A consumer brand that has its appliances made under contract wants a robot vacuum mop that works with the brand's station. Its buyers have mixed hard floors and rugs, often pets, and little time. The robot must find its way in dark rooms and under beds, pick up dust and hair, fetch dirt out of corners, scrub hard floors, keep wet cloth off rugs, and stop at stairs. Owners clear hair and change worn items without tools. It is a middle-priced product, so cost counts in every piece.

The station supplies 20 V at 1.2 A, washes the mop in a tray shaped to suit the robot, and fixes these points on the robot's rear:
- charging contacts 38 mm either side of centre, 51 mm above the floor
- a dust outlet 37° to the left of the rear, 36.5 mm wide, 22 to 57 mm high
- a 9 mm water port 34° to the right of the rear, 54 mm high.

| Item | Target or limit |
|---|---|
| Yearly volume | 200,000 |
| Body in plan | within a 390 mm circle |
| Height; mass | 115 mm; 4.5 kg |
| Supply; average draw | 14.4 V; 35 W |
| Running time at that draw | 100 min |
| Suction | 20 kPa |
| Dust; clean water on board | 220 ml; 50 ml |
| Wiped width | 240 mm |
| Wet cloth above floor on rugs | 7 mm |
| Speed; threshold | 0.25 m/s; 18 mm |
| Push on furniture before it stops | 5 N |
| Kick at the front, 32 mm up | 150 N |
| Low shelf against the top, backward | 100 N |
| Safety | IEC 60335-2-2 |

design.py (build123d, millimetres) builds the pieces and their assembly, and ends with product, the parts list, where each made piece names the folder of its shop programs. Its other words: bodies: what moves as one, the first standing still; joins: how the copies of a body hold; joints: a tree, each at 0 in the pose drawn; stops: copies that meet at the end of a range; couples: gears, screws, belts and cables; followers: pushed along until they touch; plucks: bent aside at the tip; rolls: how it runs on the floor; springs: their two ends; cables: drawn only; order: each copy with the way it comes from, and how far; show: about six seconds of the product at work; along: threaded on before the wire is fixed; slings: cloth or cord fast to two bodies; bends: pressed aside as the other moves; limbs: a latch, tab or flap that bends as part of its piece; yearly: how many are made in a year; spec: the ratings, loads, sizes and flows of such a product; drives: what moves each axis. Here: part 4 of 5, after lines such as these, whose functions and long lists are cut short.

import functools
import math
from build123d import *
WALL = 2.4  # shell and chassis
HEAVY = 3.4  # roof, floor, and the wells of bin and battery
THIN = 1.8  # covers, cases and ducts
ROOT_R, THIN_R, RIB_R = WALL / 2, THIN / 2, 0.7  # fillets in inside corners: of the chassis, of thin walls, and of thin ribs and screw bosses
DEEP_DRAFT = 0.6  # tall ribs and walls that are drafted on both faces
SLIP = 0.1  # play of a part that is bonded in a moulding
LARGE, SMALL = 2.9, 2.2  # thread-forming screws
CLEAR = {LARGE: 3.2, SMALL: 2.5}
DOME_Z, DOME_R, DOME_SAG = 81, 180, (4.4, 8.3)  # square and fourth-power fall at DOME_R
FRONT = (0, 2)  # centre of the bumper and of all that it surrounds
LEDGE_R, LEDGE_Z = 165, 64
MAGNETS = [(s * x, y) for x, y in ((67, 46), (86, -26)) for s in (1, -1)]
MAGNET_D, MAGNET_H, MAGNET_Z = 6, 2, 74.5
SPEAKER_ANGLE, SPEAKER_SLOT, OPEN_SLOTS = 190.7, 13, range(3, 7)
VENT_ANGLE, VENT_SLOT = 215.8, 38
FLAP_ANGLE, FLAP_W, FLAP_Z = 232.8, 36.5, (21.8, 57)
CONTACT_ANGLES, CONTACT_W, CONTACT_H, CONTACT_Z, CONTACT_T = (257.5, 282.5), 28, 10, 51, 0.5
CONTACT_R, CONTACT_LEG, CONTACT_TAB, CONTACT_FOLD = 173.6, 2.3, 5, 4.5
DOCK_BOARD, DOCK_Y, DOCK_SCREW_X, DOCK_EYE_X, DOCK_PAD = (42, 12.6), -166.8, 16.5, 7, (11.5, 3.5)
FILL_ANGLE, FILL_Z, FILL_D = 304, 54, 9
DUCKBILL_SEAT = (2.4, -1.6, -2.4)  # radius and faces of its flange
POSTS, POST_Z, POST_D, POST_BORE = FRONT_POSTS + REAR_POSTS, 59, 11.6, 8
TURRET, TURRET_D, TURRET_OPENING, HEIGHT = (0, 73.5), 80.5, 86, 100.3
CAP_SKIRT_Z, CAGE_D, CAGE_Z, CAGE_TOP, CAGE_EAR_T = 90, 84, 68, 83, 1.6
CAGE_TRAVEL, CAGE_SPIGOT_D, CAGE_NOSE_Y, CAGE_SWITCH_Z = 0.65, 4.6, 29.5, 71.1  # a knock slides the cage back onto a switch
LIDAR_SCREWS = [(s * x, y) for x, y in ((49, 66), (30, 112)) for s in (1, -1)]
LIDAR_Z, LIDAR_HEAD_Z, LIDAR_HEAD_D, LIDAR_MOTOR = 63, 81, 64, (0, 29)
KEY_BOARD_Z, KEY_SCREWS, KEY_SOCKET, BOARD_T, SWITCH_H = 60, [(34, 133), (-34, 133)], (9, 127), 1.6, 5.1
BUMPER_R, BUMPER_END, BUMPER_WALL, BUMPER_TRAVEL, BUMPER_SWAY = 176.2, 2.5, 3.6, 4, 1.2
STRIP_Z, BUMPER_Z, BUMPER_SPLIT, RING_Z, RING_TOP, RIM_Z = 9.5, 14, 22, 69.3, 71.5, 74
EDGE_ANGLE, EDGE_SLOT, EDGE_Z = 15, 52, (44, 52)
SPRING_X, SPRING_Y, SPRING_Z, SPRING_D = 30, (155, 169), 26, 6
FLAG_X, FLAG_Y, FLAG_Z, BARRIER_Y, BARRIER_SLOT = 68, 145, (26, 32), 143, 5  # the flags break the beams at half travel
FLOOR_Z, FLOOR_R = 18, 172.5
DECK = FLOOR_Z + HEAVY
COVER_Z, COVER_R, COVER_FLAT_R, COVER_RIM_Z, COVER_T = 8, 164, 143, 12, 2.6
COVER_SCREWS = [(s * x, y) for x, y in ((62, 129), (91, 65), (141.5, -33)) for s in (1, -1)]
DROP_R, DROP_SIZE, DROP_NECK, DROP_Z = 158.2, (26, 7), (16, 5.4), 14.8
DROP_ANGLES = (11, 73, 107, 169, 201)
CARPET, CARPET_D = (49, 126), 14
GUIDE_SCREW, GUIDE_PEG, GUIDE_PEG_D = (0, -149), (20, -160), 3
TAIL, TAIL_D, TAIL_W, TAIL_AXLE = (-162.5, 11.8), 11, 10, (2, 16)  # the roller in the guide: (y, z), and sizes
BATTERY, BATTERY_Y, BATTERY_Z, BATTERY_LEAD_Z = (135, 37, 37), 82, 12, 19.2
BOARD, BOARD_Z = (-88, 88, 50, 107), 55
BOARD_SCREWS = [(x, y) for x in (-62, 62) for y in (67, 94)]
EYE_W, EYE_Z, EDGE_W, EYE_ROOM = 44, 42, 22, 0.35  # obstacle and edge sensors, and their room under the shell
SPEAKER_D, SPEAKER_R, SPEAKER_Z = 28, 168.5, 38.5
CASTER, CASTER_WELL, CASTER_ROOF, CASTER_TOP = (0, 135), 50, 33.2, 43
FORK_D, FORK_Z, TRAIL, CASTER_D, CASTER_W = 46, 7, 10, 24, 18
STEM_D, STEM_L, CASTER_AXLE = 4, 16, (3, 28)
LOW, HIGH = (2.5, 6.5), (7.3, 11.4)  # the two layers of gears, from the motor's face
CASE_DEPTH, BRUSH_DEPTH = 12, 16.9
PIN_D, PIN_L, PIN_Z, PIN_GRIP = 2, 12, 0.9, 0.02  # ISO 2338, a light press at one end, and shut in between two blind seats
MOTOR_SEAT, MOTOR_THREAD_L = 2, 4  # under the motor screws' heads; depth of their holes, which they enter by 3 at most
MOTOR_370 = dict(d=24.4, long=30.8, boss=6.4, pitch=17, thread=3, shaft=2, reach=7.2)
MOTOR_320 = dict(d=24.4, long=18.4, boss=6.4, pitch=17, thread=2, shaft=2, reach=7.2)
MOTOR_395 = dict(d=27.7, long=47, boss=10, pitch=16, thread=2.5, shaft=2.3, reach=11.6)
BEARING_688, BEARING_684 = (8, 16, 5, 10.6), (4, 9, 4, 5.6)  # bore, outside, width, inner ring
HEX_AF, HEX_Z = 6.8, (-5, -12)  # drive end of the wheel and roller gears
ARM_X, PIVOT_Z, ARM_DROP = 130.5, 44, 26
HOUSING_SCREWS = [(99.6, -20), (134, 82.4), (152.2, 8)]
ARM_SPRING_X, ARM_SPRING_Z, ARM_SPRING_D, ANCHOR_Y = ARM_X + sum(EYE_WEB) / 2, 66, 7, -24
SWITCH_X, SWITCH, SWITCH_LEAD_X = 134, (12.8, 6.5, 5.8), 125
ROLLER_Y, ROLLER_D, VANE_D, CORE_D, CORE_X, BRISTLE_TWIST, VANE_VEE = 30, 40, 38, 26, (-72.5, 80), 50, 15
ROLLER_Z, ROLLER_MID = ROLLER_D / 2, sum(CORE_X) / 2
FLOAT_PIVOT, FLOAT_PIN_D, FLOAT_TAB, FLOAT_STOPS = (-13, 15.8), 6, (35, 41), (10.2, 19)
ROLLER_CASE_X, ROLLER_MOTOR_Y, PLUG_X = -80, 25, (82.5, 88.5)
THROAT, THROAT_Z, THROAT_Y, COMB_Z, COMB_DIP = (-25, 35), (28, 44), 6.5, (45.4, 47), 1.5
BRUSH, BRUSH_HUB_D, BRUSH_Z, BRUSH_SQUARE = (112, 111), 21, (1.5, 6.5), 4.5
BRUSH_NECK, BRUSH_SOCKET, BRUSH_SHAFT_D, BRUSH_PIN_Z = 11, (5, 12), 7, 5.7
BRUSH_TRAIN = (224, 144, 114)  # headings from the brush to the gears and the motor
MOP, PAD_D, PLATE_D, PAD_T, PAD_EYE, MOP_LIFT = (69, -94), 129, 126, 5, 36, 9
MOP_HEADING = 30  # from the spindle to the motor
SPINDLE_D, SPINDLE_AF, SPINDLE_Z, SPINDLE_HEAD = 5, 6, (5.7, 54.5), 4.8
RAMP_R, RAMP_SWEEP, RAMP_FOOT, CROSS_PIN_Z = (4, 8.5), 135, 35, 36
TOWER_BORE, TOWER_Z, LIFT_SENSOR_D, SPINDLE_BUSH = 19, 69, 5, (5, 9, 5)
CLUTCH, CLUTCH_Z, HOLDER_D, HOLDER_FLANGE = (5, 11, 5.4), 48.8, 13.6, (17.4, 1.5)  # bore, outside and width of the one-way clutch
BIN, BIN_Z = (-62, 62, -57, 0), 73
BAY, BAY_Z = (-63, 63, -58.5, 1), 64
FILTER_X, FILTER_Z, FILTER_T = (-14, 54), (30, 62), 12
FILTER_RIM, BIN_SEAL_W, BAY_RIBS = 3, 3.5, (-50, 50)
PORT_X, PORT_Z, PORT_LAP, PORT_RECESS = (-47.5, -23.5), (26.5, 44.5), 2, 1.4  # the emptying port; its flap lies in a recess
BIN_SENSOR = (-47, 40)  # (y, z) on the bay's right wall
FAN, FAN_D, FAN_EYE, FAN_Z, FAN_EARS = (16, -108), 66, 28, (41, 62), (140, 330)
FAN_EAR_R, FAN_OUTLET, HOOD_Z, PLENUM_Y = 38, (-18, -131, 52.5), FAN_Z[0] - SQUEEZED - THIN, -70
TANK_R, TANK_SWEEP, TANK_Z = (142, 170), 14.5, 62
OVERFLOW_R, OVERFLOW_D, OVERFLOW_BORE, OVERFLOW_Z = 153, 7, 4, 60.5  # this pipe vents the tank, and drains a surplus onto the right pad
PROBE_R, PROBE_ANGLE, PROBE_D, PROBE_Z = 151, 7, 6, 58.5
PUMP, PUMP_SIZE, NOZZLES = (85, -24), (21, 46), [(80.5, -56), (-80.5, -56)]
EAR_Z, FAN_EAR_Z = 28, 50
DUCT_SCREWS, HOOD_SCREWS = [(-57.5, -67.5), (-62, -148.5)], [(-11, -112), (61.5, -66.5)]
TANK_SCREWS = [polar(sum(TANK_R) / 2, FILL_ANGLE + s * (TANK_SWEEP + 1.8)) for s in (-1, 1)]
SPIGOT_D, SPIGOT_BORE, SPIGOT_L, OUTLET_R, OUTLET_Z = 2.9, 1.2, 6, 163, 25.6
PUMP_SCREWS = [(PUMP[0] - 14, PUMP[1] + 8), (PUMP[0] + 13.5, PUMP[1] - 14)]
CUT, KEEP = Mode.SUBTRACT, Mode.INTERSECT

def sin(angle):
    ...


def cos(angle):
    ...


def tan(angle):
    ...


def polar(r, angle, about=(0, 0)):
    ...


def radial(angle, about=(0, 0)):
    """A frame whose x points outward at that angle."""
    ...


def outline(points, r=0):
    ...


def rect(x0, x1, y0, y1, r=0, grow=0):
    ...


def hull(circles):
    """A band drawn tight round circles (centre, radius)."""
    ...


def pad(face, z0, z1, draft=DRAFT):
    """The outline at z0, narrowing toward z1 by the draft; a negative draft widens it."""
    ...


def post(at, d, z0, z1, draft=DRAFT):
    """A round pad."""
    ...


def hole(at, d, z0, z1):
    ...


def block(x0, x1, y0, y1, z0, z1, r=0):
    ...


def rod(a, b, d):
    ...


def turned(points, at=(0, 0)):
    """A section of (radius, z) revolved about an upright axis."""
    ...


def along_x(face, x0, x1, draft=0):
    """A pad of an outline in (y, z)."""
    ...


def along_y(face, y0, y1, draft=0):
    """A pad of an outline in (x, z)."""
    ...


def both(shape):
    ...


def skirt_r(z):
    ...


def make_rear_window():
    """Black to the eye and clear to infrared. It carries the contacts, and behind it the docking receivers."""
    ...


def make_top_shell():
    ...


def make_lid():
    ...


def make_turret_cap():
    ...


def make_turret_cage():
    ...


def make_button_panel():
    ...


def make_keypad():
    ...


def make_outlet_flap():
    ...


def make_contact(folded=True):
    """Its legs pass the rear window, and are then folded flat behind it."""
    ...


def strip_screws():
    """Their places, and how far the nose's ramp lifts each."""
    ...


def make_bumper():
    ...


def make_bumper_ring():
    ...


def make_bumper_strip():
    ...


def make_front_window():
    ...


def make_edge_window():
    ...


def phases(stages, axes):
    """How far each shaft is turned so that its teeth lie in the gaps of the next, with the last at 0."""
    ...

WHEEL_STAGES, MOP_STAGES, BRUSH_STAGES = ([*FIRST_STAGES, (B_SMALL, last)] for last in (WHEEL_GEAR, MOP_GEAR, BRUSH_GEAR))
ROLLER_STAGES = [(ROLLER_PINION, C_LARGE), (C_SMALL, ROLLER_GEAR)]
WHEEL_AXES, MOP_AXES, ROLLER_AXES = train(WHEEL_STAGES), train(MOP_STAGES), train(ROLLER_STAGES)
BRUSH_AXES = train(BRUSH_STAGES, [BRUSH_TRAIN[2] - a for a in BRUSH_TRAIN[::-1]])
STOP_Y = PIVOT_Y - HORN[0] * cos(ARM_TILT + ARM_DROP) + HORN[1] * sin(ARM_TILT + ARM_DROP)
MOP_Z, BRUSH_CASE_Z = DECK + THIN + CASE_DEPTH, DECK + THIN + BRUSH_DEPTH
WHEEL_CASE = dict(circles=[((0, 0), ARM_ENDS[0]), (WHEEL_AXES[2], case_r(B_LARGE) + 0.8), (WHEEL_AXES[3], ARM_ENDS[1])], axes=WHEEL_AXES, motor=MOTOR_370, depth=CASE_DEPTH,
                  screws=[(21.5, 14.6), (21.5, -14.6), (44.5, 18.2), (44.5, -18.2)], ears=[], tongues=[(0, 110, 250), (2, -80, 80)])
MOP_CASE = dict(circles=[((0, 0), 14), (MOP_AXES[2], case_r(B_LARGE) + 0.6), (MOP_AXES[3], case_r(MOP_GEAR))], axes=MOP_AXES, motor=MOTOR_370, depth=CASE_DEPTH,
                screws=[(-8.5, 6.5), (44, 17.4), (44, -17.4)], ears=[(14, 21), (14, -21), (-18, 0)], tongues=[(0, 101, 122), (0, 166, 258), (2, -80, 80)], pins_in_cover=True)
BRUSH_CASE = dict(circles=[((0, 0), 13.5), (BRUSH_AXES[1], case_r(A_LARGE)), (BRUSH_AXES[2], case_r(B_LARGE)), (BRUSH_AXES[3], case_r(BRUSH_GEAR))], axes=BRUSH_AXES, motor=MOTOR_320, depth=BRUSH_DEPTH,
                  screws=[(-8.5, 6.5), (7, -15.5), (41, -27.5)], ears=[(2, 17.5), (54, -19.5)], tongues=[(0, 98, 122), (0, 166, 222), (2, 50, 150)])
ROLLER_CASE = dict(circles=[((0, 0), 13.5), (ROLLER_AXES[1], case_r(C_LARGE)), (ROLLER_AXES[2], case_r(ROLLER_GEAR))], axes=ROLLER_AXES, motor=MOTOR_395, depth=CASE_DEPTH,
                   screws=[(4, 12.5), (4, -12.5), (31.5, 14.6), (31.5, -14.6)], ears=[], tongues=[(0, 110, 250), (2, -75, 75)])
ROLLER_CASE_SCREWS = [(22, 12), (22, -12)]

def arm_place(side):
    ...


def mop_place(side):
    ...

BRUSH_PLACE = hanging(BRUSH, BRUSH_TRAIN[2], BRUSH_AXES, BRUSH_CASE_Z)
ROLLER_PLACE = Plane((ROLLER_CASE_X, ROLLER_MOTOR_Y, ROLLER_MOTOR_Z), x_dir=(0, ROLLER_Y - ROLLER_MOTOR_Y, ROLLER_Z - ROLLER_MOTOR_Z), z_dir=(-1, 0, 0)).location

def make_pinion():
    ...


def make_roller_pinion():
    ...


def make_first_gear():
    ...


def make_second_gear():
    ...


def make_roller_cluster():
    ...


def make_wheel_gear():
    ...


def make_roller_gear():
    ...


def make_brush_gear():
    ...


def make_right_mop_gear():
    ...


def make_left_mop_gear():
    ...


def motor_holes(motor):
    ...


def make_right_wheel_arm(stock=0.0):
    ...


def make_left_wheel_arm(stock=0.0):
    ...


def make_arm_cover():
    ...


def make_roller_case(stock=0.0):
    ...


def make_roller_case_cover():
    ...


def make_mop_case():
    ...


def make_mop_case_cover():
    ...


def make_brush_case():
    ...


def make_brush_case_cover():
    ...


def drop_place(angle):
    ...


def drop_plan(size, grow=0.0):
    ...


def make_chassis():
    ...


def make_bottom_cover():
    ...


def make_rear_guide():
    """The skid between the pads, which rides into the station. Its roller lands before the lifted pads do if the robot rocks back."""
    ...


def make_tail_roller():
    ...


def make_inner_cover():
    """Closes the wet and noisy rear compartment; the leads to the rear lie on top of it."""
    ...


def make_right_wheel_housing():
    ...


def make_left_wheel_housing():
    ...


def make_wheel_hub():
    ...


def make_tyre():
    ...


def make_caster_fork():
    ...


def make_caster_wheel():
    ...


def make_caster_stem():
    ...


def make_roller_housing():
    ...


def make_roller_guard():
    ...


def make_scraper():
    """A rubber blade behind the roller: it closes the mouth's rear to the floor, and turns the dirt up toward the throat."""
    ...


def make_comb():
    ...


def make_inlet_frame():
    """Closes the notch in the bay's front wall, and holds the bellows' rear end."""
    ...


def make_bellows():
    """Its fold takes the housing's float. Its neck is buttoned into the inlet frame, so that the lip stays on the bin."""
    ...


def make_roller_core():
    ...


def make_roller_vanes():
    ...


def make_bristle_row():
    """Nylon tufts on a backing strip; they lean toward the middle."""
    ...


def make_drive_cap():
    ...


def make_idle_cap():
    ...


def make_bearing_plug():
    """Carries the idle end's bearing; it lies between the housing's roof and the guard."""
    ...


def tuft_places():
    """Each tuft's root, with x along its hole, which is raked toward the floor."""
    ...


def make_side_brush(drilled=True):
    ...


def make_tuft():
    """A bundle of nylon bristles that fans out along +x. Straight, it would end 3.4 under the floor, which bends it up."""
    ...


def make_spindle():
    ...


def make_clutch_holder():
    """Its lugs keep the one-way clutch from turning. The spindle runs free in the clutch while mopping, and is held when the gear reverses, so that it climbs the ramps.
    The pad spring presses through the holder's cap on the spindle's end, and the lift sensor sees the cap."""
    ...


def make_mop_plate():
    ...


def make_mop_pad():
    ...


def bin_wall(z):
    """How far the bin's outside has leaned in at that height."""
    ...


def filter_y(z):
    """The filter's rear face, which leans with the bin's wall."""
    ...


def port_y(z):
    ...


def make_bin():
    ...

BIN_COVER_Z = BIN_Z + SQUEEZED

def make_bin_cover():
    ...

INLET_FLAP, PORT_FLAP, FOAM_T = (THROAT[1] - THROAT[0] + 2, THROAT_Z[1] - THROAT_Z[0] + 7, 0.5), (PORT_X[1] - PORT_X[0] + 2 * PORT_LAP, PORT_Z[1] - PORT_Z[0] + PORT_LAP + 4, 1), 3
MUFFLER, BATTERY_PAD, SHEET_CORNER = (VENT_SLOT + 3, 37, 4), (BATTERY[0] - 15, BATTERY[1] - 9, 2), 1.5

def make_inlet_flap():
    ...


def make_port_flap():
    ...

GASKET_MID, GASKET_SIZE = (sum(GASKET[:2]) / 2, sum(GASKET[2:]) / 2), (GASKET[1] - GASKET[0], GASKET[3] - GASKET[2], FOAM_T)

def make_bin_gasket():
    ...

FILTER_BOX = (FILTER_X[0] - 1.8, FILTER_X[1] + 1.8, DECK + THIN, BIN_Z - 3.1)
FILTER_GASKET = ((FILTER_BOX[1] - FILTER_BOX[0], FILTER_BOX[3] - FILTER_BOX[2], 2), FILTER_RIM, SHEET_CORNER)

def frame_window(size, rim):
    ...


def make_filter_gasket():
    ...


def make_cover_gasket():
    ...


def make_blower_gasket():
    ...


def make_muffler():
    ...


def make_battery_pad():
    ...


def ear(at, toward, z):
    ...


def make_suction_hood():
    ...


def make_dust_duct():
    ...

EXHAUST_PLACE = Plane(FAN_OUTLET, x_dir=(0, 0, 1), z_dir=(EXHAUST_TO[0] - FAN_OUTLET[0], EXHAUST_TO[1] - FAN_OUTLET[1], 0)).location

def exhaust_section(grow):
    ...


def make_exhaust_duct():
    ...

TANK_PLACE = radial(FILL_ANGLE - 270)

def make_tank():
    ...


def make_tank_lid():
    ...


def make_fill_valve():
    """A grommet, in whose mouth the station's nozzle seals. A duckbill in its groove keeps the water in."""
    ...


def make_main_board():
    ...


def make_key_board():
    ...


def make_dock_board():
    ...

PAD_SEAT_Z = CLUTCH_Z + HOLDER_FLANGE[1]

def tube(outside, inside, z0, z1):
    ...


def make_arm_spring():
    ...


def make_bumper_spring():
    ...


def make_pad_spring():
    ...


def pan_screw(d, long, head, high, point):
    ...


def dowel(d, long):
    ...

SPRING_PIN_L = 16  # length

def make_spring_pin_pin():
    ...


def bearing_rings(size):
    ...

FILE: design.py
def motor_can(motor, encoder=False):
    d, long = motor["d"], motor["long"]
    with BuildPart() as can:
        add(turned([(0, 1.5), (motor["boss"] / 2, 1.5), (motor["boss"] / 2, 0), (d / 2 - 0.8, 0), (d / 2, -0.8), (d / 2, 2 - long), (d / 2 - 0.6, 2 - long), (d / 2 - 0.6, -long), (0, -long)]))
        add(hole((0, 0), d - 2, -long, -long - 1.4))  # tail board, with suppressors or Hall sensors, and its socket
        add(block(-5, 5, 7, 10.5, -long - 1.4, -long - 5.4) if encoder else block(3, 9, -3, 3, -long - 1.4, -long - 4.6))
        add([hole((0, 0), motor["shaft"] + 0.05, 2, -long - 2 if encoder else -4), *(hole(at, motor["thread"], 0, -MOTOR_THREAD_L) for at in motor_holes(motor))], mode=CUT)
    return can.part


def motor_shaft(motor, encoder=False):
    with BuildPart() as shaft:
        add(hole((0, 0), motor["shaft"], motor["reach"], -motor["long"] - 2 if encoder else -3.9))
        if encoder:
            add(hole((0, 0), 11, -motor["long"] - 1.8, -motor["long"] - 4.3))
    return shaft.part


def motor_threads(motor):
    pitch = {2: 0.4, 2.5: 0.45, 3: 0.5}[motor["thread"]]
    return [{"male": False, "d": motor["thread"], "pitch": pitch, "from": [*at, 0], "to": [*at, -MOTOR_THREAD_L]} for at in motor_holes(motor)]


def make_battery():
    long, wide, high = BATTERY
    with BuildPart() as pack:
        add(along_x(rect(-wide / 2, wide / 2, 0, high, 9), -long / 2, long / 2))
        fillet([edge for end in pack.faces().filter_by(Axis.X) for edge in end.edges()], ROOT_R)
    return pack.part


LIDAR_SOCKET = (23, -42, (LIDAR_Z + CAGE_Z) / 2)


def make_lidar_base():
    at, ears = (0, LIDAR_MOTOR[1] - TURRET[1]), [(x, y - TURRET[1]) for x, y in LIDAR_SCREWS]
    with BuildPart() as base:
        add([pad(hull([((0, 0), 37), (at, 14)]), LIDAR_Z, CAGE_Z, 0), hole((0, 0), 70, CAGE_Z, LIDAR_HEAD_Z - 0.5), hole(at, 24.4, LIDAR_Z - 11, LIDAR_Z)])
        add([pad(hull([((0, 0), 10), (e, 4)]), CAGE_Z - 2, CAGE_Z, 0) for e in ears])
        add(block(0, LIDAR_SOCKET[0], LIDAR_SOCKET[1] - 4, LIDAR_SOCKET[1] + 4, LIDAR_Z + 0.4, CAGE_Z - 0.4))
        add([hole((0, 0), 30.1, LIDAR_HEAD_Z - 8, LIDAR_HEAD_Z), *(hole(e, CLEAR[LARGE], LIDAR_Z, CAGE_Z) for e in ears)], mode=CUT)
    return base.part


def make_lidar_head():
    z = (CAGE_TOP + CAP_SKIRT_Z) / 2
    with BuildPart() as head:
        add([post((0, 0), LIDAR_HEAD_D, LIDAR_HEAD_Z, HEIGHT - 4), hole((0, 0), 30, LIDAR_HEAD_Z - 7.95, LIDAR_HEAD_Z)])
        add([rod((x, 26, z), (x, 34, z), 7) for x in (-5, 5)], mode=CUT)  # laser and receiver
    return head.part


def make_blower():
    (z0, z1), ears = FAN_Z, [polar(FAN_EAR_R, a, FAN) for a in FAN_EARS]
    with BuildPart() as blower:
        add(hole(FAN, FAN_D, z0, z1))
        fillet(blower.edges().filter_by(GeomType.CIRCLE), 4)
        add([EXHAUST_PLACE * pad(exhaust_section(0.2 - THIN), 0, 6, 0), EXHAUST_PLACE * pad(exhaust_section(-THIN), 0, -30, 0), hole(FAN, 34, z1, z1 + 3), hole(FAN, 40, z1 + 3, z1 + 4.2)])
        add([block(FAN[0] + 8, FAN[0] + 14, FAN[1] - 5, FAN[1] + 5, z1 + 4.2, z1 + 9), pad(hull([(at, 4) for at in ears]), FAN_EAR_Z, FAN_EAR_Z + 2, 0)])
        add([hole(FAN, FAN_D - 5, z0 + 2, z1 - 3), hole(FAN, FAN_EYE, z0, z0 + 2), hole(FAN, 4.04, z1 - 3, z1 + 2), EXHAUST_PLACE * pad(exhaust_section(-THIN - 1.2), 7, -28, 0)], mode=CUT)
        add([hole(at, CLEAR[LARGE], FAN_EAR_Z, FAN_EAR_Z + 2) for at in ears], mode=CUT)
    return blower.part


def make_impeller():
    z0, z1 = FAN_Z
    with BuildPart() as impeller:
        add([hole((0, 0), 46, z1 - 6, z1 - 4.5), hole((0, 0), 4, z1 - 9, z1 + 1.95)])
        add([radial(40 * k) * pad(outline([(9, 0), (16, 4), (20, 10), (19.3, 10.4), (15.4, 4.6), (8.6, 0.7)]), z0 + 4, z1 - 6, 0) for k in range(9)])
    return impeller.part


PUMP_Z = DECK + PUMP_SIZE[0] / 2 + 0.3
PUMP_INLET, PUMP_OUTLETS = (2 * PUMP[0] - NOZZLES[0][0], PUMP[1] - PUMP_SIZE[1] / 2 - SPIGOT_L, PUMP_Z + 6), (*NOZZLES[0], PUMP_Z + 6)


def make_pump():
    """One inlet feeds two tubes under the same rotor, so that each pad gets the same dose."""
    (x, y), (d, long) = PUMP, PUMP_SIZE
    with BuildPart() as pump:
        add([rod((x, y - long / 2, PUMP_Z), (x, y, PUMP_Z), d), rod((x, y, PUMP_Z), (x, y + long / 2, PUMP_Z), d - 4)])
        add([ear(at, (x, at[1]), EAR_Z) for at in PUMP_SCREWS] + [rod(PUMP_INLET, Vector(PUMP_INLET) + (0, SPIGOT_L, 0), SPIGOT_D), block(x - 3, x + 3, y + long / 2 - 6, y + long / 2, PUMP_Z + 7, PUMP_Z + 12)])
        add([Pos(*PUMP_OUTLETS) * shape for shape in (hole((0, 0), SPIGOT_D, -SPIGOT_L, SPIGOT_L), block(-2, 2, -2, y - long / 2 + 1 - PUMP_OUTLETS[1], -2, 2))])
        add([hole(at, CLEAR[LARGE], EAR_Z, EAR_Z + 2) for at in PUMP_SCREWS], mode=CUT)
    return pump.part


# in the filter's right edge, 10 from the bin sensor: without bin or filter the blower doesn't start
FILTER_MAGNET = Location((FILTER_GASKET[0][0] / 2 - MAGNET_H, BIN_SENSOR[1] - sum(FILTER_BOX[2:]) / 2, -FILTER_T / 2), (0, 90, 0))


def make_filter():
    x0, x1, y0, y1 = frame_window(FILTER_GASKET[0], 0)
    with BuildPart() as cartridge:
        add(block(x0, x1, y0, y1, -FILTER_T, 0))
        add([block(x0 + FILTER_RIM + 3.3 * k, x0 + FILTER_RIM + 1.6 + 3.3 * k, y0 + FILTER_RIM, y1 - FILTER_RIM, 3 - FILTER_T, 0) for k in range(20)], mode=CUT)  # pleats
        add(FILTER_MAGNET * hole((0, 0), MAGNET_D + SLIP, 0, MAGNET_H), mode=CUT)
    return cartridge.part


def make_speaker():
    r = SPEAKER_D / 2
    with BuildPart() as speaker:
        add(turned([(0, -1.6), (5, -2), (r - 2, -0.6), (r - 2, 0), (r, 0), (r, -8), (r - 1.5, -9.5), (0, -9.5)]))
    return speaker.part


def barbs(half, wide, z=FLOOR_Z - 0.05, lead=-2.2):
    """Two catches that spring out behind the chassis' floor."""
    return [along_y(outline([(s * half, z), (s * (half + 0.6), z), (s * half, z + lead)]), -wide / 2, wide / 2) for s in (1, -1)]


def make_drop_sensor():
    half = DROP_NECK[0] / 2
    with BuildPart() as sensor:
        add([pad(drop_plan(DROP_SIZE), DROP_Z, FLOOR_Z, 0), pad(drop_plan(DROP_NECK), FLOOR_Z, DECK + 3, 0), *barbs(half, 3, DECK + 0.05, 2.2)])
        add([block(s * (half - 2.2), s * (half - 1.1), -5, 5, FLOOR_Z, DECK + 3) for s in (1, -1)], mode=CUT)
    return sensor.part


def make_carpet_sensor():
    with BuildPart() as sensor:
        add(turned([(0, COVER_Z + 0.5), (CARPET_D / 2, COVER_Z + 0.5), (CARPET_D / 2, DECK), (CARPET_D / 2 + 1.5, DECK), (CARPET_D / 2 + 1.5, DECK + 1.5), (0, DECK + 1.5)]))
        add(barbs(CARPET_D / 2 - 0.05, 1.6))
    return sensor.part


def make_light_barrier():
    with BuildPart() as barrier:
        add([block(-4, 4, -2.5, 2.5, FLOOR_Z - 2.4, DECK), block(-5, 5, -2.5, 2.5, DECK, FLAG_Z[1]), *barbs(4, 3)])
        add([block(-BARRIER_SLOT / 2, BARRIER_SLOT / 2, -3, 3, FLAG_Z[0] - 1, FLAG_Z[1]), block(-2.9, 2.9, -3, 3, FLOOR_Z - 3, DECK + 0.5)], mode=CUT)
    return barrier.part


def behind_wall(wide):
    """How far from the bumper's centre a flange of that width lies against the inside of the front wall."""
    return math.sqrt((LEDGE_R - 2.45) ** 2 - (wide / 2 + 2) ** 2) - 0.05


def wall_sensor(wide, deep, lenses):
    """A sensor head that slides down into a notch of the front wall; it looks along +x."""
    half, top = wide / 2, LEDGE_Z - EYE_ROOM
    inside, outside = behind_wall(wide), math.sqrt((LEDGE_R - 0.15) ** 2 - half**2) + 0.05
    with BuildPart() as sensor:
        add([block(inside - deep, inside, 2 - half, half - 2, EYE_Z, EYE_Z + 14), block(inside - 1, outside + 1, 0.1 - half, half - 0.1, EYE_Z, top)])
        add([block(x0, x1, -half - 2, half + 2, EYE_Z, top) for x0, x1 in ((inside - 1.5, inside), (outside, outside + 1.5))])
        add([rod((outside, y, EYE_Z + 6.5), (outside + 2, y, EYE_Z + 6.5), 6) for y in lenses], mode=CUT)
    return sensor.part


def make_lift_sensor():
    return turned([(0, -THIN - 1.5), (LIFT_SENSOR_D / 2, -THIN - 1.5), (LIFT_SENSOR_D / 2, 0), (4, 0), (4, 1.6), (0, 1.6)])


def make_duckbill():
    seat, outer, inner = DUCKBILL_SEAT
    with BuildPart() as valve:
        add([hole((0, 0), 2 * seat, outer, inner), hole((0, 0), 3.6, inner, inner - 6)])
        add(both(along_y(outline([(0.4, inner - 6), (2, inner - 6), (2, inner - 2.5)]), -2, 2)), mode=CUT)
        add([hole((0, 0), 2.6, outer, inner - 2.5), along_y(outline([(1, inner - 2.4), (-1, inner - 2.4), (-0.05, inner - 6), (0.05, inner - 6)]), -1, 1)], mode=CUT)
    return valve.part

def make_level_probe():
    """Water joins a long pin to one of two others: the tank is not empty, or it is full."""
    top = TANK_Z + THIN
    with BuildPart() as probe:
        add([hole((0, 0), PROBE_D, top, PROBE_Z), hole((0, 0), PROBE_D + 3, top, top + 4.6)])
        add([hole(polar(1.8, 120 * k), 1, TANK_Z, z) for k, z in enumerate((DECK + THIN + 1, OUTLET_Z + 2, OVERFLOW_Z - 3))])
    return probe.part


def make_bin_sensor():
    with BuildPart() as sensor:
        add([block(-5, 5, -6, 6, 0, 3), block(-3.5, 3.5, -3, 3, 3, 5)])
    return sensor.part


def make_switch_case():
    long, deep, high = SWITCH
    with BuildPart() as case:
        add([block(-long / 2, long / 2, 0.5, 0.5 + deep, -high / 2, high / 2), *(block(x - 0.3, x + 0.3, deep, deep + 2.2, -0.6, 0.6) for x in (-5, 0, 5))])
        add([rod((4, 0, 0), (4, 3.75, 0), 2.06), *(hole((x, deep - 1), 2, -high, high) for x in (-3.25, 3.25))], mode=CUT)
    return case.part


def make_switch_plunger():
    return rod((4, -1, 0), (4, 2.5, 0), 2)


# ================================================================ places
SIDES = (1, -1)  # right, left
DOWN = Rot(180, 0, 0)
ARMS, MOPS = [arm_place(s) for s in SIDES], [mop_place(s) for s in SIDES]
MOP_SHAFTS = [Location((s * MOP[0], MOP[1], 0), (0, 0, 270 - s * (90 - MOP_HEADING))) for s in SIDES]
TRAINS = [*((place, WHEEL_STAGES, WHEEL_AXES) for place in ARMS), *((place, MOP_STAGES, MOP_AXES) for place in MOPS), (BRUSH_PLACE, BRUSH_STAGES, BRUSH_AXES), (ROLLER_PLACE, ROLLER_STAGES, ROLLER_AXES)]
SHAFTS = [[place * Location((*at, 0), (0, 0, turn)) for at, turn in zip(axes, phases(stages, axes))] for place, stages, axes in TRAINS]  # by train, from the motor on
ROLLER = Plane((ROLLER_MID, ROLLER_Y, ROLLER_Z), x_dir=(0, 1, 0), z_dir=(-1, 0, 0)).location * Rot(0, 0, 27)
BRUSH_AT = Location((*BRUSH, 0), (0, 0, BRUSH_TRAIN[2] % 90))
SWITCHES = [Location((s * (SWITCH_X - 4), STOP_Y, DECK + SWITCH[2] / 2), (0, 0 if s > 0 else 180, 0)) for s in SIDES]
CAGE_SWITCH = Location((4, CAGE_NOSE_Y - 1, CAGE_SWITCH_Z), (0, 0, 180))
DOCK_PLACE = Plane((0, DOCK_Y + BOARD_T, CONTACT_Z), x_dir=(1, 0, 0), z_dir=(0, -1, 0)).location
PROBE_PLACE = Pos(*polar(PROBE_R, FILL_ANGLE + PROBE_ANGLE))
BIN_SENSOR_PLACE = Location((BAY[1] + HEAVY - (BIN_SENSOR[1] - DECK) * tan(DEEP_DRAFT), *BIN_SENSOR), (0, 90 - DEEP_DRAFT, 0))


def facing(angle, r, z):
    """A frame on a round wall: z points outward and y up."""
    return Plane((*polar(r, angle), z), x_dir=(*polar(1, angle + 90), 0), z_dir=(*polar(1, angle), 0)).location


def on_wall(x, y, z, lean, way):
    """A frame on a cross wall that leans forward: z points forward (1) or back (-1), and y up."""
    return Plane((x, y, z), x_dir=(-way, 0, 0), z_dir=(0, way * cos(lean), -way * sin(lean))).location


INLET_Z = sum(THROAT_Z) / 2 + 2
INLET_PLACE, INLET_HINGE = on_wall(sum(THROAT) / 2, BIN[3] - THIN - bin_wall(INLET_Z), INLET_Z, DEEP_DRAFT, -1), INLET_FLAP[1] / 2 - 5
FILTER_PLACE = on_wall(sum(FILTER_X) / 2, filter_y(sum(FILTER_BOX[2:]) / 2), sum(FILTER_BOX[2:]) / 2, -DEEP_DRAFT, -1)
PORT_FLAP_Z = PORT_Z[0] - PORT_LAP + 0.5 + PORT_FLAP[1] / 2
PORT_PLACE, PORT_HINGE = on_wall(sum(PORT_X) / 2, port_y(PORT_FLAP_Z), PORT_FLAP_Z, -DEEP_DRAFT, -1), PORT_FLAP[1] / 2 - 3.5
VALVE_PLACE = facing(FILL_ANGLE, TANK_R[1] - (TANK_Z - FILL_Z) * tan(DEEP_DRAFT), FILL_Z)

if __name__ == "__main__":
    long, large, small = pan_screw(LARGE, 13, 5.5, 2.4, 2.3), pan_screw(LARGE, 9.5, 5.5, 2.4, 2.3), pan_screw(SMALL, 6.5, 4.2, 1.8, 1.76)
    m3, m25, m2 = pan_screw(3, 5, 5.6, 2.4, 0.36), pan_screw(2.5, 5, 5, 2.1, 0.3), pan_screw(2, 4, 4, 1.6, 0.24)
    pin, magnet = dowel(PIN_D, PIN_L), hole((0, 0), MAGNET_D, 0, MAGNET_H)
    (inner_688, outer_688), (inner_684, outer_684) = bearing_rings(BEARING_688), bearing_rings(BEARING_684)
    twice = lambda places, shape: [place * shape for place in places]
    axles, idle = [SHAFTS[0][-1], SHAFTS[1][-1]], Location((CORE_X[1], ROLLER_Y, ROLLER_Z), (0, 90, 0))
    plug = Plane((PLUG_X[0], ROLLER_Y, ROLLER_Z), x_dir=(0, 1, 0), z_dir=(1, 0, 0)).location
    assembly = Compound(children=[
        make_chassis(),  # Chassis-1
        make_top_shell(),  # Top shell-1
        make_lid(),  # Lid-1
        *twice([Pos(*at, MAGNET_Z - MAGNET_H) for at in MAGNETS], magnet),  # Shell magnet
        *twice([Pos(*at, MAGNET_Z) for at in MAGNETS], magnet),  # Lid magnet
        *twice([Pos(*at, POST_Z - WALL) * DOWN for at in POSTS], long),  # Shell screw
        make_inner_cover(),  # Inner cover-1
        make_bottom_cover(),  # Bottom cover-1
        *twice([Pos(*at, FLOOR_Z - 2) * DOWN for at in COVER_SCREWS + [GUIDE_SCREW]], large),  # Cover screw
        make_rear_guide(),  # Rear guide-1
        Location((0, *TAIL), (0, 90, 0)) * make_tail_roller(),  # Tail roller-1
        Location((-TAIL_AXLE[1] / 2, *TAIL), (0, 90, 0)) * dowel(*TAIL_AXLE),  # Tail axle-1
        Pos(*TURRET) * make_turret_cage(),  # Turret cage-1
        Pos(*TURRET) * make_turret_cap(),  # Turret cap-1
        CAGE_SWITCH * make_switch_case(),  # Turret switch-1
        CAGE_SWITCH * make_switch_plunger(),  # Turret switch plunger-1
        Pos(*TURRET) * make_lidar_base(),  # Lidar base-1
        Pos(*TURRET) * make_lidar_head(),  # Lidar head-1
        *twice([Pos(*at, CAGE_Z - 2) * DOWN for at in LIDAR_SCREWS], large),  # Lidar screw
        make_button_panel(),  # Button panel-1
        make_keypad(),  # Keypad-1
        Pos(0, 0, KEY_BOARD_Z) * make_key_board(),  # Key board-1
        *twice([Pos(*at, KEY_BOARD_Z) * DOWN for at in KEY_SCREWS], small),  # Key screw
        radial(FLAP_ANGLE) * make_outlet_flap(),  # Outlet flap-1
        make_rear_window(),  # Rear window-1
        DOCK_PLACE * make_dock_board(),  # Dock board-1
        *twice([DOCK_PLACE * Pos(s * DOCK_SCREW_X, 0) * DOWN for s in SIDES], small),  # Dock screw
        *twice([facing(a, CONTACT_R, CONTACT_Z) for a in CONTACT_ANGLES], make_contact()),  # Charging contact
        facing(VENT_ANGLE + 1.2, skirt_r(SPEAKER_Z + 3) - WALL - MUFFLER[2] - 1.3, DECK + THIN + 0.4 + MUFFLER[1] / 2) * make_muffler(),  # Muffler-1
        make_bumper(),  # Bumper-1
        make_bumper_ring(),  # Bumper ring-1
        make_bumper_strip(),  # Bumper strip-1
        make_front_window(),  # Front window-1
        make_edge_window(),  # Edge window-1
        *twice([Pos(*at, STRIP_Z + rise + 2.5) * DOWN for at, rise in strip_screws()], small),  # Strip screw
        *twice([Location((s * SPRING_X, SPRING_Y[0], SPRING_Z), (-90, 0, 0)) for s in SIDES], make_bumper_spring()),  # Bumper spring
        *twice([Pos(s * FLAG_X, BARRIER_Y) for s in SIDES], make_light_barrier()),  # Light barrier
        *twice([drop_place(a) for a in DROP_ANGLES], make_drop_sensor()),  # Drop sensor
        Pos(*CARPET) * make_carpet_sensor(),  # Carpet sensor-1
        radial(90, FRONT) * wall_sensor(EYE_W, 10, (-15, 0, 15)),  # Obstacle sensor-1
        radial(EDGE_ANGLE - 6, FRONT) * wall_sensor(EDGE_W, 7, (-4.5, 4.5)),  # Edge sensor-1
        facing(SPEAKER_ANGLE, SPEAKER_R + 0.1, SPEAKER_Z) * make_speaker(),  # Speaker-1
        Pos(0, BATTERY_Y, BATTERY_Z) * make_battery(),  # Battery-1
        Pos(0, BATTERY_Y, COVER_Z + COVER_T) * make_battery_pad(),  # Battery pad-1
        Pos(0, 0, BOARD_Z) * make_main_board(),  # Main board-1
        *twice([Pos(*at, BOARD_Z + BOARD_T) for at in BOARD_SCREWS], small),  # Board screw
        Pos(*CASTER) * make_caster_fork(),  # Caster fork-1
        Pos(*CASTER, CASTER_TOP + 0.2) * make_caster_stem(),  # Caster stem-1
        Location((0, CASTER[1] - TRAIL, CASTER_D / 2), (0, 90, 0)) * make_caster_wheel(),  # Caster wheel-1
        Location((-CASTER_AXLE[1] / 2, CASTER[1] - TRAIL, CASTER_D / 2), (0, 90, 0)) * dowel(*CASTER_AXLE),  # Caster axle-1
        *twice([s[0] * Pos(0, 0, LOW[0] - 0.3) for s in SHAFTS[:5]], make_pinion()),  # Pinion
        *twice([s[1] for s in SHAFTS[:5]], make_first_gear()),  # First gear
        *twice([s[2] for s in SHAFTS[:4]] + [SHAFTS[4][2] * Pos(0, 0, sum(HIGH)) * DOWN], make_second_gear()),  # Second gear
        *twice([s[1] * Pos(0, 0, PIN_Z) for s in SHAFTS] + [s[2] * Pos(0, 0, PIN_Z if k < 4 else BRUSH_PIN_Z) for k, s in enumerate(SHAFTS[:5])], pin),  # Gear pin
        *twice([s[-1] * Pos(0, 0, -BEARING_688[2]) for s in (SHAFTS[0], SHAFTS[1], SHAFTS[5])], inner_688),  # Axle inner ring
        *twice([s[-1] * Pos(0, 0, -BEARING_688[2]) for s in (SHAFTS[0], SHAFTS[1], SHAFTS[5])], outer_688),  # Axle outer ring
        *twice([place * Pos(*at, MOTOR_SEAT) for place in ARMS + MOPS for at in motor_holes(MOTOR_370)], m3),  # Motor screw
        ARMS[0] * make_right_wheel_arm(),  # Right wheel arm-1
        ARMS[1] * make_left_wheel_arm(),  # Left wheel arm-1
        *twice(ARMS, make_arm_cover()),  # Arm cover
        *twice([place * Pos(*at, CASE_DEPTH + THIN) for place in ARMS for at in WHEEL_CASE["screws"]], small),  # Arm screw
        *twice(ARMS, motor_can(MOTOR_370, True)),  # Wheel motor
        *twice([s[0] for s in SHAFTS[:2]], motor_shaft(MOTOR_370, True)),  # Wheel motor shaft
        *twice(axles, make_wheel_gear()),  # Wheel gear
        *twice(axles, make_wheel_hub()),  # Wheel hub
        *twice(axles, make_tyre()),  # Tyre
        *twice([place * Pos(0, 0, HEX_Z[1] - 2) * DOWN for place in axles], large),  # Wheel screw
        make_right_wheel_housing(),  # Right wheel housing-1
        make_left_wheel_housing(),  # Left wheel housing-1
        *twice([Pos(s * x, y, PIVOT_Z + 2) for s in SIDES for x, y in HOUSING_SCREWS], large),  # Housing screw
        *twice([Location((s * ARM_SPRING_X, ANCHOR_Y, ARM_SPRING_Z), (-90, 0, 0)) for s in SIDES], make_arm_spring()),  # Arm spring
        *twice(SWITCHES, make_switch_case()),  # Drop switch
        *twice(SWITCHES, make_switch_plunger()),  # Drop switch plunger
        *twice(MOPS, make_mop_case()),  # Mop case
        *twice(MOPS, make_mop_case_cover()),  # Mop case cover
        *twice([place * Pos(*at, CASE_DEPTH + THIN) for place in MOPS for at in MOP_CASE["screws"]], small),  # Mop case screw
        *twice([place * Pos(*at) * DOWN for place in MOPS for at in MOP_CASE["ears"]], large),  # Mop mount screw
        *twice(MOPS, motor_can(MOTOR_370)),  # Mop motor
        *twice([s[0] for s in SHAFTS[2:4]], motor_shaft(MOTOR_370)),  # Mop motor shaft
        MOP_SHAFTS[0] * make_right_mop_gear(),  # Right mop gear-1
        MOP_SHAFTS[1] * make_left_mop_gear(),  # Left mop gear-1
        *twice(MOP_SHAFTS, make_spindle()),  # Spindle
        *twice([place * Location((SPRING_PIN_L / 2, 0, CROSS_PIN_Z), (0, 90, 90)) for place in MOP_SHAFTS], make_spring_pin_pin()),  # Cross pin
        *twice([place * Pos(0, 0, MOP_Z - LOW[1] - 0.8 - SPINDLE_BUSH[2]) for place in MOP_SHAFTS], tube(SPINDLE_BUSH[1], SPINDLE_BUSH[0] + 0.03, 0, SPINDLE_BUSH[2])),  # Spindle bush
        *twice([place * Pos(0, 0, MOP_Z - LOW[1] - 1.75 - SPINDLE_BUSH[2]) for place in MOP_SHAFTS], Solid.make_torus(SPINDLE_D / 2 + 0.75, 0.75)),  # Spindle seal
        *twice([place * Pos(0, 0, CLUTCH_Z) for place in MOP_SHAFTS], tube(CLUTCH[1], CLUTCH[0], 0, CLUTCH[2])),  # Lift clutch
        *twice(MOP_SHAFTS, make_clutch_holder()),  # Clutch holder
        *twice([place * Pos(0, 0, PAD_SEAT_Z) for place in MOP_SHAFTS], make_pad_spring()),  # Pad spring
        *twice([place * Pos(0, 0, TOWER_Z) for place in MOP_SHAFTS], make_lift_sensor()),  # Lift sensor
        *twice(MOP_SHAFTS, make_mop_plate()),  # Mop plate
        *twice([place * Pos(0, 0, SPINDLE_Z[0] - MAGNET_H) for place in MOP_SHAFTS], magnet),  # Mop magnet
        *twice(MOP_SHAFTS, make_mop_pad()),  # Mop pad
        BRUSH_PLACE * make_brush_case(),  # Brush case-1
        BRUSH_PLACE * make_brush_case_cover(),  # Brush case cover-1
        *twice([BRUSH_PLACE * Pos(*at, BRUSH_DEPTH + THIN) for at in BRUSH_CASE["screws"]], small),  # Brush case screw
        *twice([BRUSH_PLACE * Pos(*at) * DOWN for at in BRUSH_CASE["ears"]], large),  # Brush mount screw
        BRUSH_PLACE * motor_can(MOTOR_320),  # Brush motor-1
        SHAFTS[4][0] * motor_shaft(MOTOR_320),  # Brush motor shaft-1
        *twice([BRUSH_PLACE * Pos(*at, MOTOR_SEAT) for at in motor_holes(MOTOR_320)], m2),  # Brush motor screw
        SHAFTS[4][3] * make_brush_gear(),  # Brush gear-1
        BRUSH_AT * make_side_brush(),  # Side brush-1
        *twice([BRUSH_AT * place for place in tuft_places()], make_tuft()),  # Tuft
        make_roller_housing(),  # Roller housing-1
        make_roller_guard(),  # Roller guard-1
        make_scraper(),  # Scraper-1
        make_comb(),  # Comb-1
        make_inlet_frame(),  # Inlet frame-1
        make_bellows(),  # Bellows-1
        ROLLER_PLACE * make_roller_case(),  # Roller case-1
        ROLLER_PLACE * make_roller_case_cover(),  # Roller case cover-1
        *twice([ROLLER_PLACE * Pos(*at, THIN) for at in ROLLER_CASE_SCREWS], small),  # Roller mount screw
        *twice([ROLLER_PLACE * Pos(*at, CASE_DEPTH + THIN) for at in ROLLER_CASE["screws"]], small),  # Roller case screw
        ROLLER_PLACE * motor_can(MOTOR_395),  # Roller motor-1
        SHAFTS[5][0] * motor_shaft(MOTOR_395),  # Roller motor shaft-1
        *twice([ROLLER_PLACE * Pos(*at, MOTOR_SEAT) for at in motor_holes(MOTOR_395)], m25),  # Roller motor screw
        SHAFTS[5][0] * Pos(0, 0, HIGH[0] - 0.3) * make_roller_pinion(),  # Roller pinion-1
        SHAFTS[5][1] * make_roller_cluster(),  # Roller cluster-1
        SHAFTS[5][2] * make_roller_gear(),  # Roller gear-1
        ROLLER * make_roller_core(),  # Roller core-1
        ROLLER * make_roller_vanes(),  # Roller vanes-1
        *twice([ROLLER, ROLLER * Rot(0, 0, 180)], make_bristle_row()),  # Bristle row
        SHAFTS[5][2] * Pos(0, 0, ROLLER_CASE_X - CORE_X[0]) * make_drive_cap(),  # Drive cap-1
        idle * make_idle_cap(),  # Idle cap-1
        plug * make_bearing_plug(),  # Bearing plug-1
        plug * inner_684,  # Idle inner ring-1
        plug * outer_684,  # Idle outer ring-1
        make_bin(),  # Bin-1
        make_bin_cover(),  # Bin cover-1
        Pos(0, sum(BIN[2:]) / 2, BIN_COVER_Z) * DOWN * make_cover_gasket(),  # Cover gasket-1
        FILTER_PLACE * make_filter(),  # Filter-1
        FILTER_PLACE * FILTER_MAGNET * magnet,  # Filter magnet-1
        FILTER_PLACE * make_filter_gasket(),  # Filter gasket-1
        INLET_PLACE * make_inlet_flap(),  # Inlet flap-1
        PORT_PLACE * make_port_flap(),  # Port flap-1
        on_wall(GASKET_MID[0], BAY[2] - (GASKET_MID[1] - DECK) * tan(DEEP_DRAFT), GASKET_MID[1], -DEEP_DRAFT, -1) * Pos(0, 0, -FOAM_T) * make_bin_gasket(),  # Bin gasket-1
        BIN_SENSOR_PLACE * make_bin_sensor(),  # Bin sensor-1
        make_suction_hood(),  # Suction hood-1
        make_dust_duct(),  # Dust duct-1
        *twice([Pos(*at, EAR_Z + 2) for at in HOOD_SCREWS + DUCT_SCREWS], large),  # Duct screw
        Pos(*FAN, HOOD_Z + THIN) * make_blower_gasket(),  # Blower gasket-1
        make_blower(),  # Blower-1
        Pos(*FAN) * make_impeller(),  # Impeller-1
        *twice([Pos(*polar(FAN_EAR_R, a, FAN), FAN_EAR_Z + 2) for a in FAN_EARS], large),  # Blower screw
        EXHAUST_PLACE * make_exhaust_duct(),  # Exhaust duct-1
        TANK_PLACE * make_tank(),  # Tank-1
        TANK_PLACE * make_tank_lid(),  # Tank lid-1
        PROBE_PLACE * make_level_probe(),  # Level probe-1
        VALVE_PLACE * make_fill_valve(),  # Fill valve-1
        VALVE_PLACE * make_duckbill(),  # Duckbill-1
        make_pump(),  # Pump-1
        *twice([Pos(*at, EAR_Z + 2) for at in TANK_SCREWS + PUMP_SCREWS], large),  # Water screw
    ])


# ================================================================ the product
def copies(name, first, last=None):
    """Copies 1 to first, or first to last."""
    return [f"{name}-{k}" for k in (range(1, first + 1) if last is None else range(first, last + 1))]


def made(names, material, finish, **more):
    return {name: {"folder": name.lower().replace(" ", "_"), "material": material, "finish": finish, **more} for name in names.split(", ")}


def bought(names, what, **more):
    return {name: {"bought": what, **more} for name in names.split(", ")}


def motor_unit(name, what, motor, grams, shaft_grams=0.3):
    return {**bought(name, what, material="steel", finish="zinc steel", grams=grams, threads=motor_threads(motor)), **bought(f"{name} shaft", what, material="steel", finish="steel", grams=shaft_grams)}


def hinge(name, on, place, **more):
    """A body that turns about the z axis of a frame."""
    return {"name": name, "type": "hinge", "on": on, "moves": name, "at": list(place.position), "axis": list(place.z_axis.direction), **more}


def check_flap(name, size, place, root, swing):
    return {"name": name, "of": f"{name.capitalize()}-1", "box": [[-size[0], -size[1], -1], [size[0], root, 2]], "at": list((place * Pos(0, root, size[2] / 2)).position), "axis": LEFT, "range": [0, swing]}


def put(names, way=None, travel=40, **more):
    return {"put": [names] if isinstance(names, str) else names, **({"from": list(way), "travel": travel} if way else {}), **more}


def pairs(first, second, how):
    first, second = ([x] if isinstance(x, str) else x for x in (first, second))
    return [[first[k % len(first)], second[k % len(second)], how] for k in range(max(len(first), len(second)))]


UP, UNDER, RIGHT, LEFT, AHEAD, BEHIND = (0, 0, 1), (0, 0, -1), (1, 0, 0), (-1, 0, 0), (0, 1, 0), (0, -1, 0)
BLACK, CHARCOAL, BLUE = "#1c1d20 plastic", "#33363b plastic", "#1f4fc4 plastic"
LIDAR, BLOWER = "time-of-flight lidar unit with motor, 360 deg, 8 m, 5 V", "brushless motor with centrifugal vacuum blower and driver, 14.4 V 70 W, 25 kPa"
DETECTOR = "subminiature plunger microswitch 13 x 6, 0.5 A"

pieces = {
    **made("Top shell, Lid, Turret cap, Bumper, Bumper ring, Bumper strip", "ABS", CHARCOAL),
    **made("Chassis, Bottom cover", "PC-ABS V0", BLACK),  # they hold the battery
    **made("Inner cover, Rear guide, Turret cage, Wheel hub, Roller housing, Roller guard, Comb, Inlet frame, Drive cap, Idle cap, Suction hood, Dust duct", "ABS", BLACK),
    **made("Right wheel housing, Left wheel housing, Right wheel arm, Left wheel arm, Arm cover, Mop case, Mop case cover, Brush case, Brush case cover, Roller case, Roller case cover", "PA6-GF30", BLACK),
    **made("First gear, Wheel gear, Right mop gear, Left mop gear, Brush gear, Roller gear, Clutch holder", "acetal (POM)", "white plastic"),
    **made("Second gear, Roller cluster", "PA6", "#e6dfc6 plastic"),
    **made("Caster fork, Caster wheel, Tail roller, Bearing plug", "PA6", BLACK),
    **made("Pinion, Roller pinion", "brass C360", "brass"),
    **made("Mop plate, Roller core", "ABS", BLUE),
    **made("Bin, Bin cover", "ABS", "clear"),
    **made("Tank, Tank lid", "PP", "#dfe4e6 plastic"),
    **made("Front window, Edge window, Rear window", "PC", "#0a0a0c plastic"),
    **made("Button panel", "PC", "#9a9ca3 plastic"),
    **made("Keypad", "silicone", "#a4a6ad plastic"),
    **made("Fill valve", "silicone", "black rubber"),
    **made("Outlet flap", "TPE", CHARCOAL),
    **made("Side brush", "TPE", BLUE),
    **made("Tyre", "TPE", "#6d6f73 plastic"),
    **made("Roller vanes, Exhaust duct", "TPE", "black rubber"),
    **made("Bellows, Scraper, Inlet flap, Port flap", "rubber EPDM", "black rubber"),
    **made("Bin gasket, Cover gasket, Filter gasket, Blower gasket, Muffler, Battery pad", "foam", "black"),
    **made("Spindle", "stainless steel 420", "stainless steel"),
    **made("Caster stem", "stainless steel 304", "stainless steel"),
    **made("Charging contact", "brass C260", "nickel", set=True),
    **made("Arm spring, Bumper spring, Pad spring", "spring steel", "steel"),
    **made("Main board, Key board, Dock board", "FR4", "green"),
    **bought("Shell screw", "TAPPING 2.9x13", finish="blackened steel"),
    **bought("Cover screw, Lidar screw, Wheel screw, Housing screw, Mop mount screw, Brush mount screw, Duct screw, Blower screw, Water screw", "TAPPING 2.9x9.5", finish="blackened steel"),

    **bought("Key screw, Dock screw, Strip screw, Board screw, Arm screw, Mop case screw, Brush case screw, Roller mount screw, Roller case screw", "TAPPING 2.2x6.5", finish="blackened steel"),
    **bought("Motor screw", "ISO7045 M3x5"), **bought("Roller motor screw", "ISO7045 M2.5x5"), **bought("Brush motor screw", "ISO7045 M2x4"),  # all with a thread-locking patch
    **bought("Gear pin", "ISO2338 2x12"), **bought("Caster axle", "ISO2338 3x28"),
    **bought("Tail axle", "stainless pin 2 x 16, straight knurl at one end", material="stainless steel 304", finish="stainless steel", grams=0.4),
    **bought("Lift clutch", "one-way roller clutch 5 x 11 x 5.4, fluted outside, 0.6 N m", material="steel", finish="steel", grams=2),  # the left one is turned over; it holds 0.03 N m, for which the spindle's 52 HRC are raceway enough
    **bought("Cross pin", "slotted spring pin ISO 8752 2 x 16, heavy duty, 2.82 kN", material="spring steel", finish="oiled spring steel", grams=0.236, flexible=True),
    **bought("Axle inner ring, Axle outer ring", "BEARING 688"), **bought("Idle inner ring, Idle outer ring", "BEARING 684"),
    **bought("Shell magnet, Lid magnet, Mop magnet, Filter magnet", "MAGNET 6x2"), **bought("Spindle seal", "ORING 5x1.5"),
    **bought("Spindle bush", "sintered bronze bush 5 x 9 x 5", material="sintered bronze", finish="bronze", grams=1.5),
    **motor_unit("Wheel motor", "brushed DC motor 370 with Hall encoder, 12 V, 5600 rpm, 2.6 mN m, stall 1.2 A", MOTOR_370, 56, 2),
    **motor_unit("Mop motor", "brushed DC motor 370, 12 V, 11000 rpm, 3 mN m, stall 2.4 A", MOTOR_370, 51),
    **motor_unit("Brush motor", "brushed DC motor 320, 12 V, 6000 rpm, 1.3 mN m, stall 0.5 A", MOTOR_320, 29),
    **motor_unit("Roller motor", "brushed DC motor 395, 12 V 14 W, 9500 rpm, 10 mN m", MOTOR_395, 100, 0.5),
    **bought("Lidar base", LIDAR, material="PC", finish=BLACK, grams=95), **bought("Lidar head", LIDAR, material="PC", finish="#0a0a0c plastic", grams=45),
    **bought("Blower", BLOWER, material="PA6-GF30", finish="#d9d9de plastic", grams=150), **bought("Impeller", BLOWER, material="aluminium", finish="aluminium", grams=25),
    **bought("Battery", "lithium-ion battery pack 14.4 V 5200 mAh, 4S2P 18650, with protection board and thermistor", material="PVC", finish="#2b62c9 plastic", grams=410),
    **bought("Pump", "twin-channel micro peristaltic dosing pump 5 V 0.5 W, 2 x 1.5 ml/min", material="PA6", finish="white plastic", grams=38),
    **bought("Speaker", "boxed loudspeaker 28 x 9.5 with rear chamber, 8 ohm, 2 W", material="ABS", finish=BLACK, grams=11),
    **bought("Drop sensor", "infrared drop sensor, snap-in, 3.3 V", material="PC", finish="#3c3c42 plastic", grams=3),
    **bought("Carpet sensor", "ultrasonic carpet sensor 14 mm, snap-in, 3.3 V", material="PC", finish="#3c3c42 plastic", grams=4),
    **bought("Light barrier", "slotted optical sensor, snap-in, 3.3 V", material="PC", finish=BLACK, grams=1),
    **bought("Lift sensor", "reflective optical sensor 5 mm, 3.3 V", material="PC", finish=BLACK, grams=0.5),
    **bought("Obstacle sensor", "laser triangulation sensor with homing receiver, 0.3 m, 5 V", material="PC", finish=BLACK, grams=18),
    **bought("Edge sensor", "infrared edge sensor, 3.3 V", material="PC", finish=BLACK, grams=5),
    **bought("Drop switch, Turret switch", DETECTOR, material="pbt", finish=BLACK, grams=0.6), **bought("Drop switch plunger, Turret switch plunger", DETECTOR, material="acetal", finish="red plastic", grams=0.02),
    **bought("Level probe", "conductive water level probe, three stainless pins, 3.3 V", material="PP", finish="white plastic", grams=2),
    **bought("Bin sensor", "Hall switch module, 3.3 V", material="PC", finish=BLACK, grams=1),
    **bought("Duckbill", "silicone duckbill check valve 3.6 mm", material="silicone", finish="clear", grams=0.1),
    **bought("Filter", "pleated E10 filter cartridge with nylon pre-mesh and a magnet seat in its frame, 72 x 47 x 12", material="paper", finish="white", grams=14),
    **bought("Mop pad", "microfibre chenille mop pad 137 mm with self-adhesive hook-and-loop disc", material="fabric", finish="#dcdce0", grams=30),
    **bought("Tuft", "nylon bristle tuft 3 x 43", material="nylon", finish="#3a3a3c plastic", grams=0.4, flexible=True),
    **bought("Bristle row", "nylon bristle strip, 144 long, 7 high", material="nylon", finish="#9a9b9e plastic", grams=2, flexible=True),
}

# guard, roller, side brush, mop plates, bin cover and filter come off by hand, but are listed with what they move with
bodies = {
    "chassis": ["Chassis-1"],
    "bumper": ["Bumper-1", "Bumper ring-1", "Bumper strip-1", "Front window-1", "Edge window-1", *copies("Strip screw", 6)],
    "lid": ["Lid-1", *copies("Lid magnet", 4)],
    "bin": ["Bin-1", "Bin cover-1", "Cover gasket-1", "Filter-1", "Filter magnet-1", "Filter gasket-1", "Inlet flap-1", "Port flap-1"],
    "turret": ["Turret cage-1", "Turret cap-1"],
    "turret switch": ["Turret switch plunger-1"],
    "tail roller": ["Tail roller-1"],
    "lidar": ["Lidar head-1"],
    "blower": ["Impeller-1"],
    "caster swivel": ["Caster fork-1", "Caster stem-1", "Caster axle-1"],
    "caster wheel": ["Caster wheel-1"],
    "side brush": ["Brush gear-1", "Side brush-1", *copies("Tuft", 2)],
    "roller float": ["Roller housing-1", "Roller guard-1", "Scraper-1", "Comb-1", "Bellows-1", "Roller case-1", "Roller case cover-1", "Roller motor-1", "Gear pin-6", "Axle outer ring-3", "Bearing plug-1", "Idle outer ring-1",
                     *copies("Roller mount screw", 2), *copies("Roller case screw", 4), *copies("Roller motor screw", 2)],
    "roller": ["Roller gear-1", "Axle inner ring-3", "Roller core-1", "Roller vanes-1", "Drive cap-1", "Idle cap-1", "Idle inner ring-1", *copies("Bristle row", 2)],
}
joints = [
    {"name": "bumper", "type": "slide", "on": "chassis", "moves": "bumper", "at": [0, BUMPER_R, RING_Z], "axis": BEHIND, "range": [0, BUMPER_TRAVEL]},  # it also skews, and shifts 1.4 to each side
    {"name": "lid", "type": "slide", "on": "chassis", "moves": "lid", "at": [0, 0, DOME_Z], "axis": UP, "range": [0, 100], "comes_out": True},  # four pairs of magnets hold it
    {"name": "bin", "type": "slide", "on": "chassis", "moves": "bin", "at": [0, BIN[2] / 2, BIN_Z], "axis": UP, "range": [0, 62], "comes_out": True, "holds_by": ["Bin gasket-1", "Bin-1"], "after": {"lid": 100}},
    {"name": "turret", "type": "slide", "on": "chassis", "moves": "turret", "at": [*TURRET, CAGE_Z], "axis": BEHIND, "range": [0, CAGE_TRAVEL]},  # the switch's spring pushes it forward again
    {"name": "turret switch", "type": "slide", "on": "chassis", "moves": "turret switch", "at": [0, CAGE_NOSE_Y - 2, CAGE_SWITCH_Z], "axis": BEHIND, "range": [0, 1.2]},
    hinge("tail roller", "chassis", Location((0, *TAIL), (0, 90, 0))),
    hinge("lidar", "chassis", Pos(*TURRET, LIDAR_HEAD_Z)),
    hinge("blower", "chassis", Pos(*FAN, FAN_Z[1])),
    hinge("caster swivel", "chassis", Pos(*CASTER, CASTER_ROOF), holds_by="load"),
    hinge("caster wheel", "caster swivel", Location((0, CASTER[1] - TRAIL, CASTER_D / 2), (0, 90, 0))),
    hinge("side brush", "chassis", SHAFTS[4][-1] * Pos(0, 0, BRUSH_DEPTH + 5)),
    hinge("roller float", "chassis", Location((0, *FLOAT_PIVOT), (0, 90, 0)), range=[-4.5, 2.6], holds_by="load", lifted=True),
    hinge("roller", "roller float", SHAFTS[5][-1]),
]
stops = [
    {"joint": "bumper", "at": 0, "between": ["Bumper ring-1", "Top shell-1"]},
    {"joint": "bumper", "at": BUMPER_TRAVEL, "between": ["Bumper-1", "Chassis-1"]},
    {"joint": "bumper", "at": BUMPER_TRAVEL, "between": ["Bumper ring-1", "Top shell-1"]},
    {"joint": "turret", "at": 0, "between": ["Turret cage-1", "Top shell-1"]},  # the other ends of the same four slots end its travel
    {"joint": "lid", "at": 0, "between": ["Lid-1", "Top shell-1"]},
    {"joint": "bin", "at": 0, "between": ["Bin-1", "Chassis-1"]},
    {"joint": "roller float", "at": -4.5, "between": ["Roller housing-1", "Bottom cover-1"]},
    {"joint": "roller float", "at": 2.6, "between": ["Roller housing-1", "Chassis-1"]},
]
joins = [
    *pairs(copies("Shell magnet", 4), "Top shell-1", "glue"), *pairs(copies("Lid magnet", 4), "Lid-1", "glue"),
    ["Turret cap-1", "Turret cage-1", "weld"], ["Bumper ring-1", "Bumper-1", "weld"], ["Front window-1", "Bumper-1", "glue"], ["Edge window-1", "Bumper-1", "glue"],
    ["Outlet flap-1", "Dust duct-1", "snap"], ["Muffler-1", "Exhaust duct-1", "glue"], ["Rear window-1", "Top shell-1", "glue"], ["Turret switch-1", "Top shell-1", "glue"],
    *pairs(copies("Charging contact", 2), "Rear window-1", "stake"),  # their tabs are folded over, not upset
    *pairs([*copies("Drop sensor", 5), *copies("Light barrier", 2), "Carpet sensor-1"], "Chassis-1", "snap"), *pairs(copies("Drop switch", 2), "Chassis-1", "glue"),
    ["Speaker-1", "Chassis-1", "glue"], ["Battery pad-1", "Bottom cover-1", "glue"], *pairs(["Bin gasket-1", "Inlet frame-1", "Bin sensor-1"], "Chassis-1", "glue"),
    ["Caster stem-1", "Caster fork-1", "press"], ["Caster axle-1", "Caster fork-1", "snap"], ["Tail axle-1", "Rear guide-1", "press"],
    ["Side brush-1", "Brush gear-1", "snap"],
    *pairs(copies("Tuft", 2), "Side brush-1", "press"),  # a wire staple anchors each tuft
    ["Roller guard-1", "Roller housing-1", "snap"], ["Scraper-1", "Roller guard-1", "glue"], ["Comb-1", "Roller housing-1", "weld"], ["Bellows-1", "Roller housing-1", "glue"],
    ["Roller vanes-1", "Roller core-1", "overmould"], *pairs(copies("Bristle row", 2), "Roller core-1", "glue"), *pairs(["Drive cap-1", "Idle cap-1"], "Roller core-1", "weld"),
    ["Idle inner ring-1", "Idle cap-1", "press"], ["Idle outer ring-1", "Bearing plug-1", "press"],
    *pairs(copies("Axle outer ring", 3), ["Right wheel arm-1", "Left wheel arm-1", "Roller case-1"], "press"), *pairs(copies("Axle inner ring", 3), [*copies("Wheel gear", 2), "Roller gear-1"], "press"),
    *pairs(copies("Tyre", 2), copies("Wheel hub", 2), "overmould"),
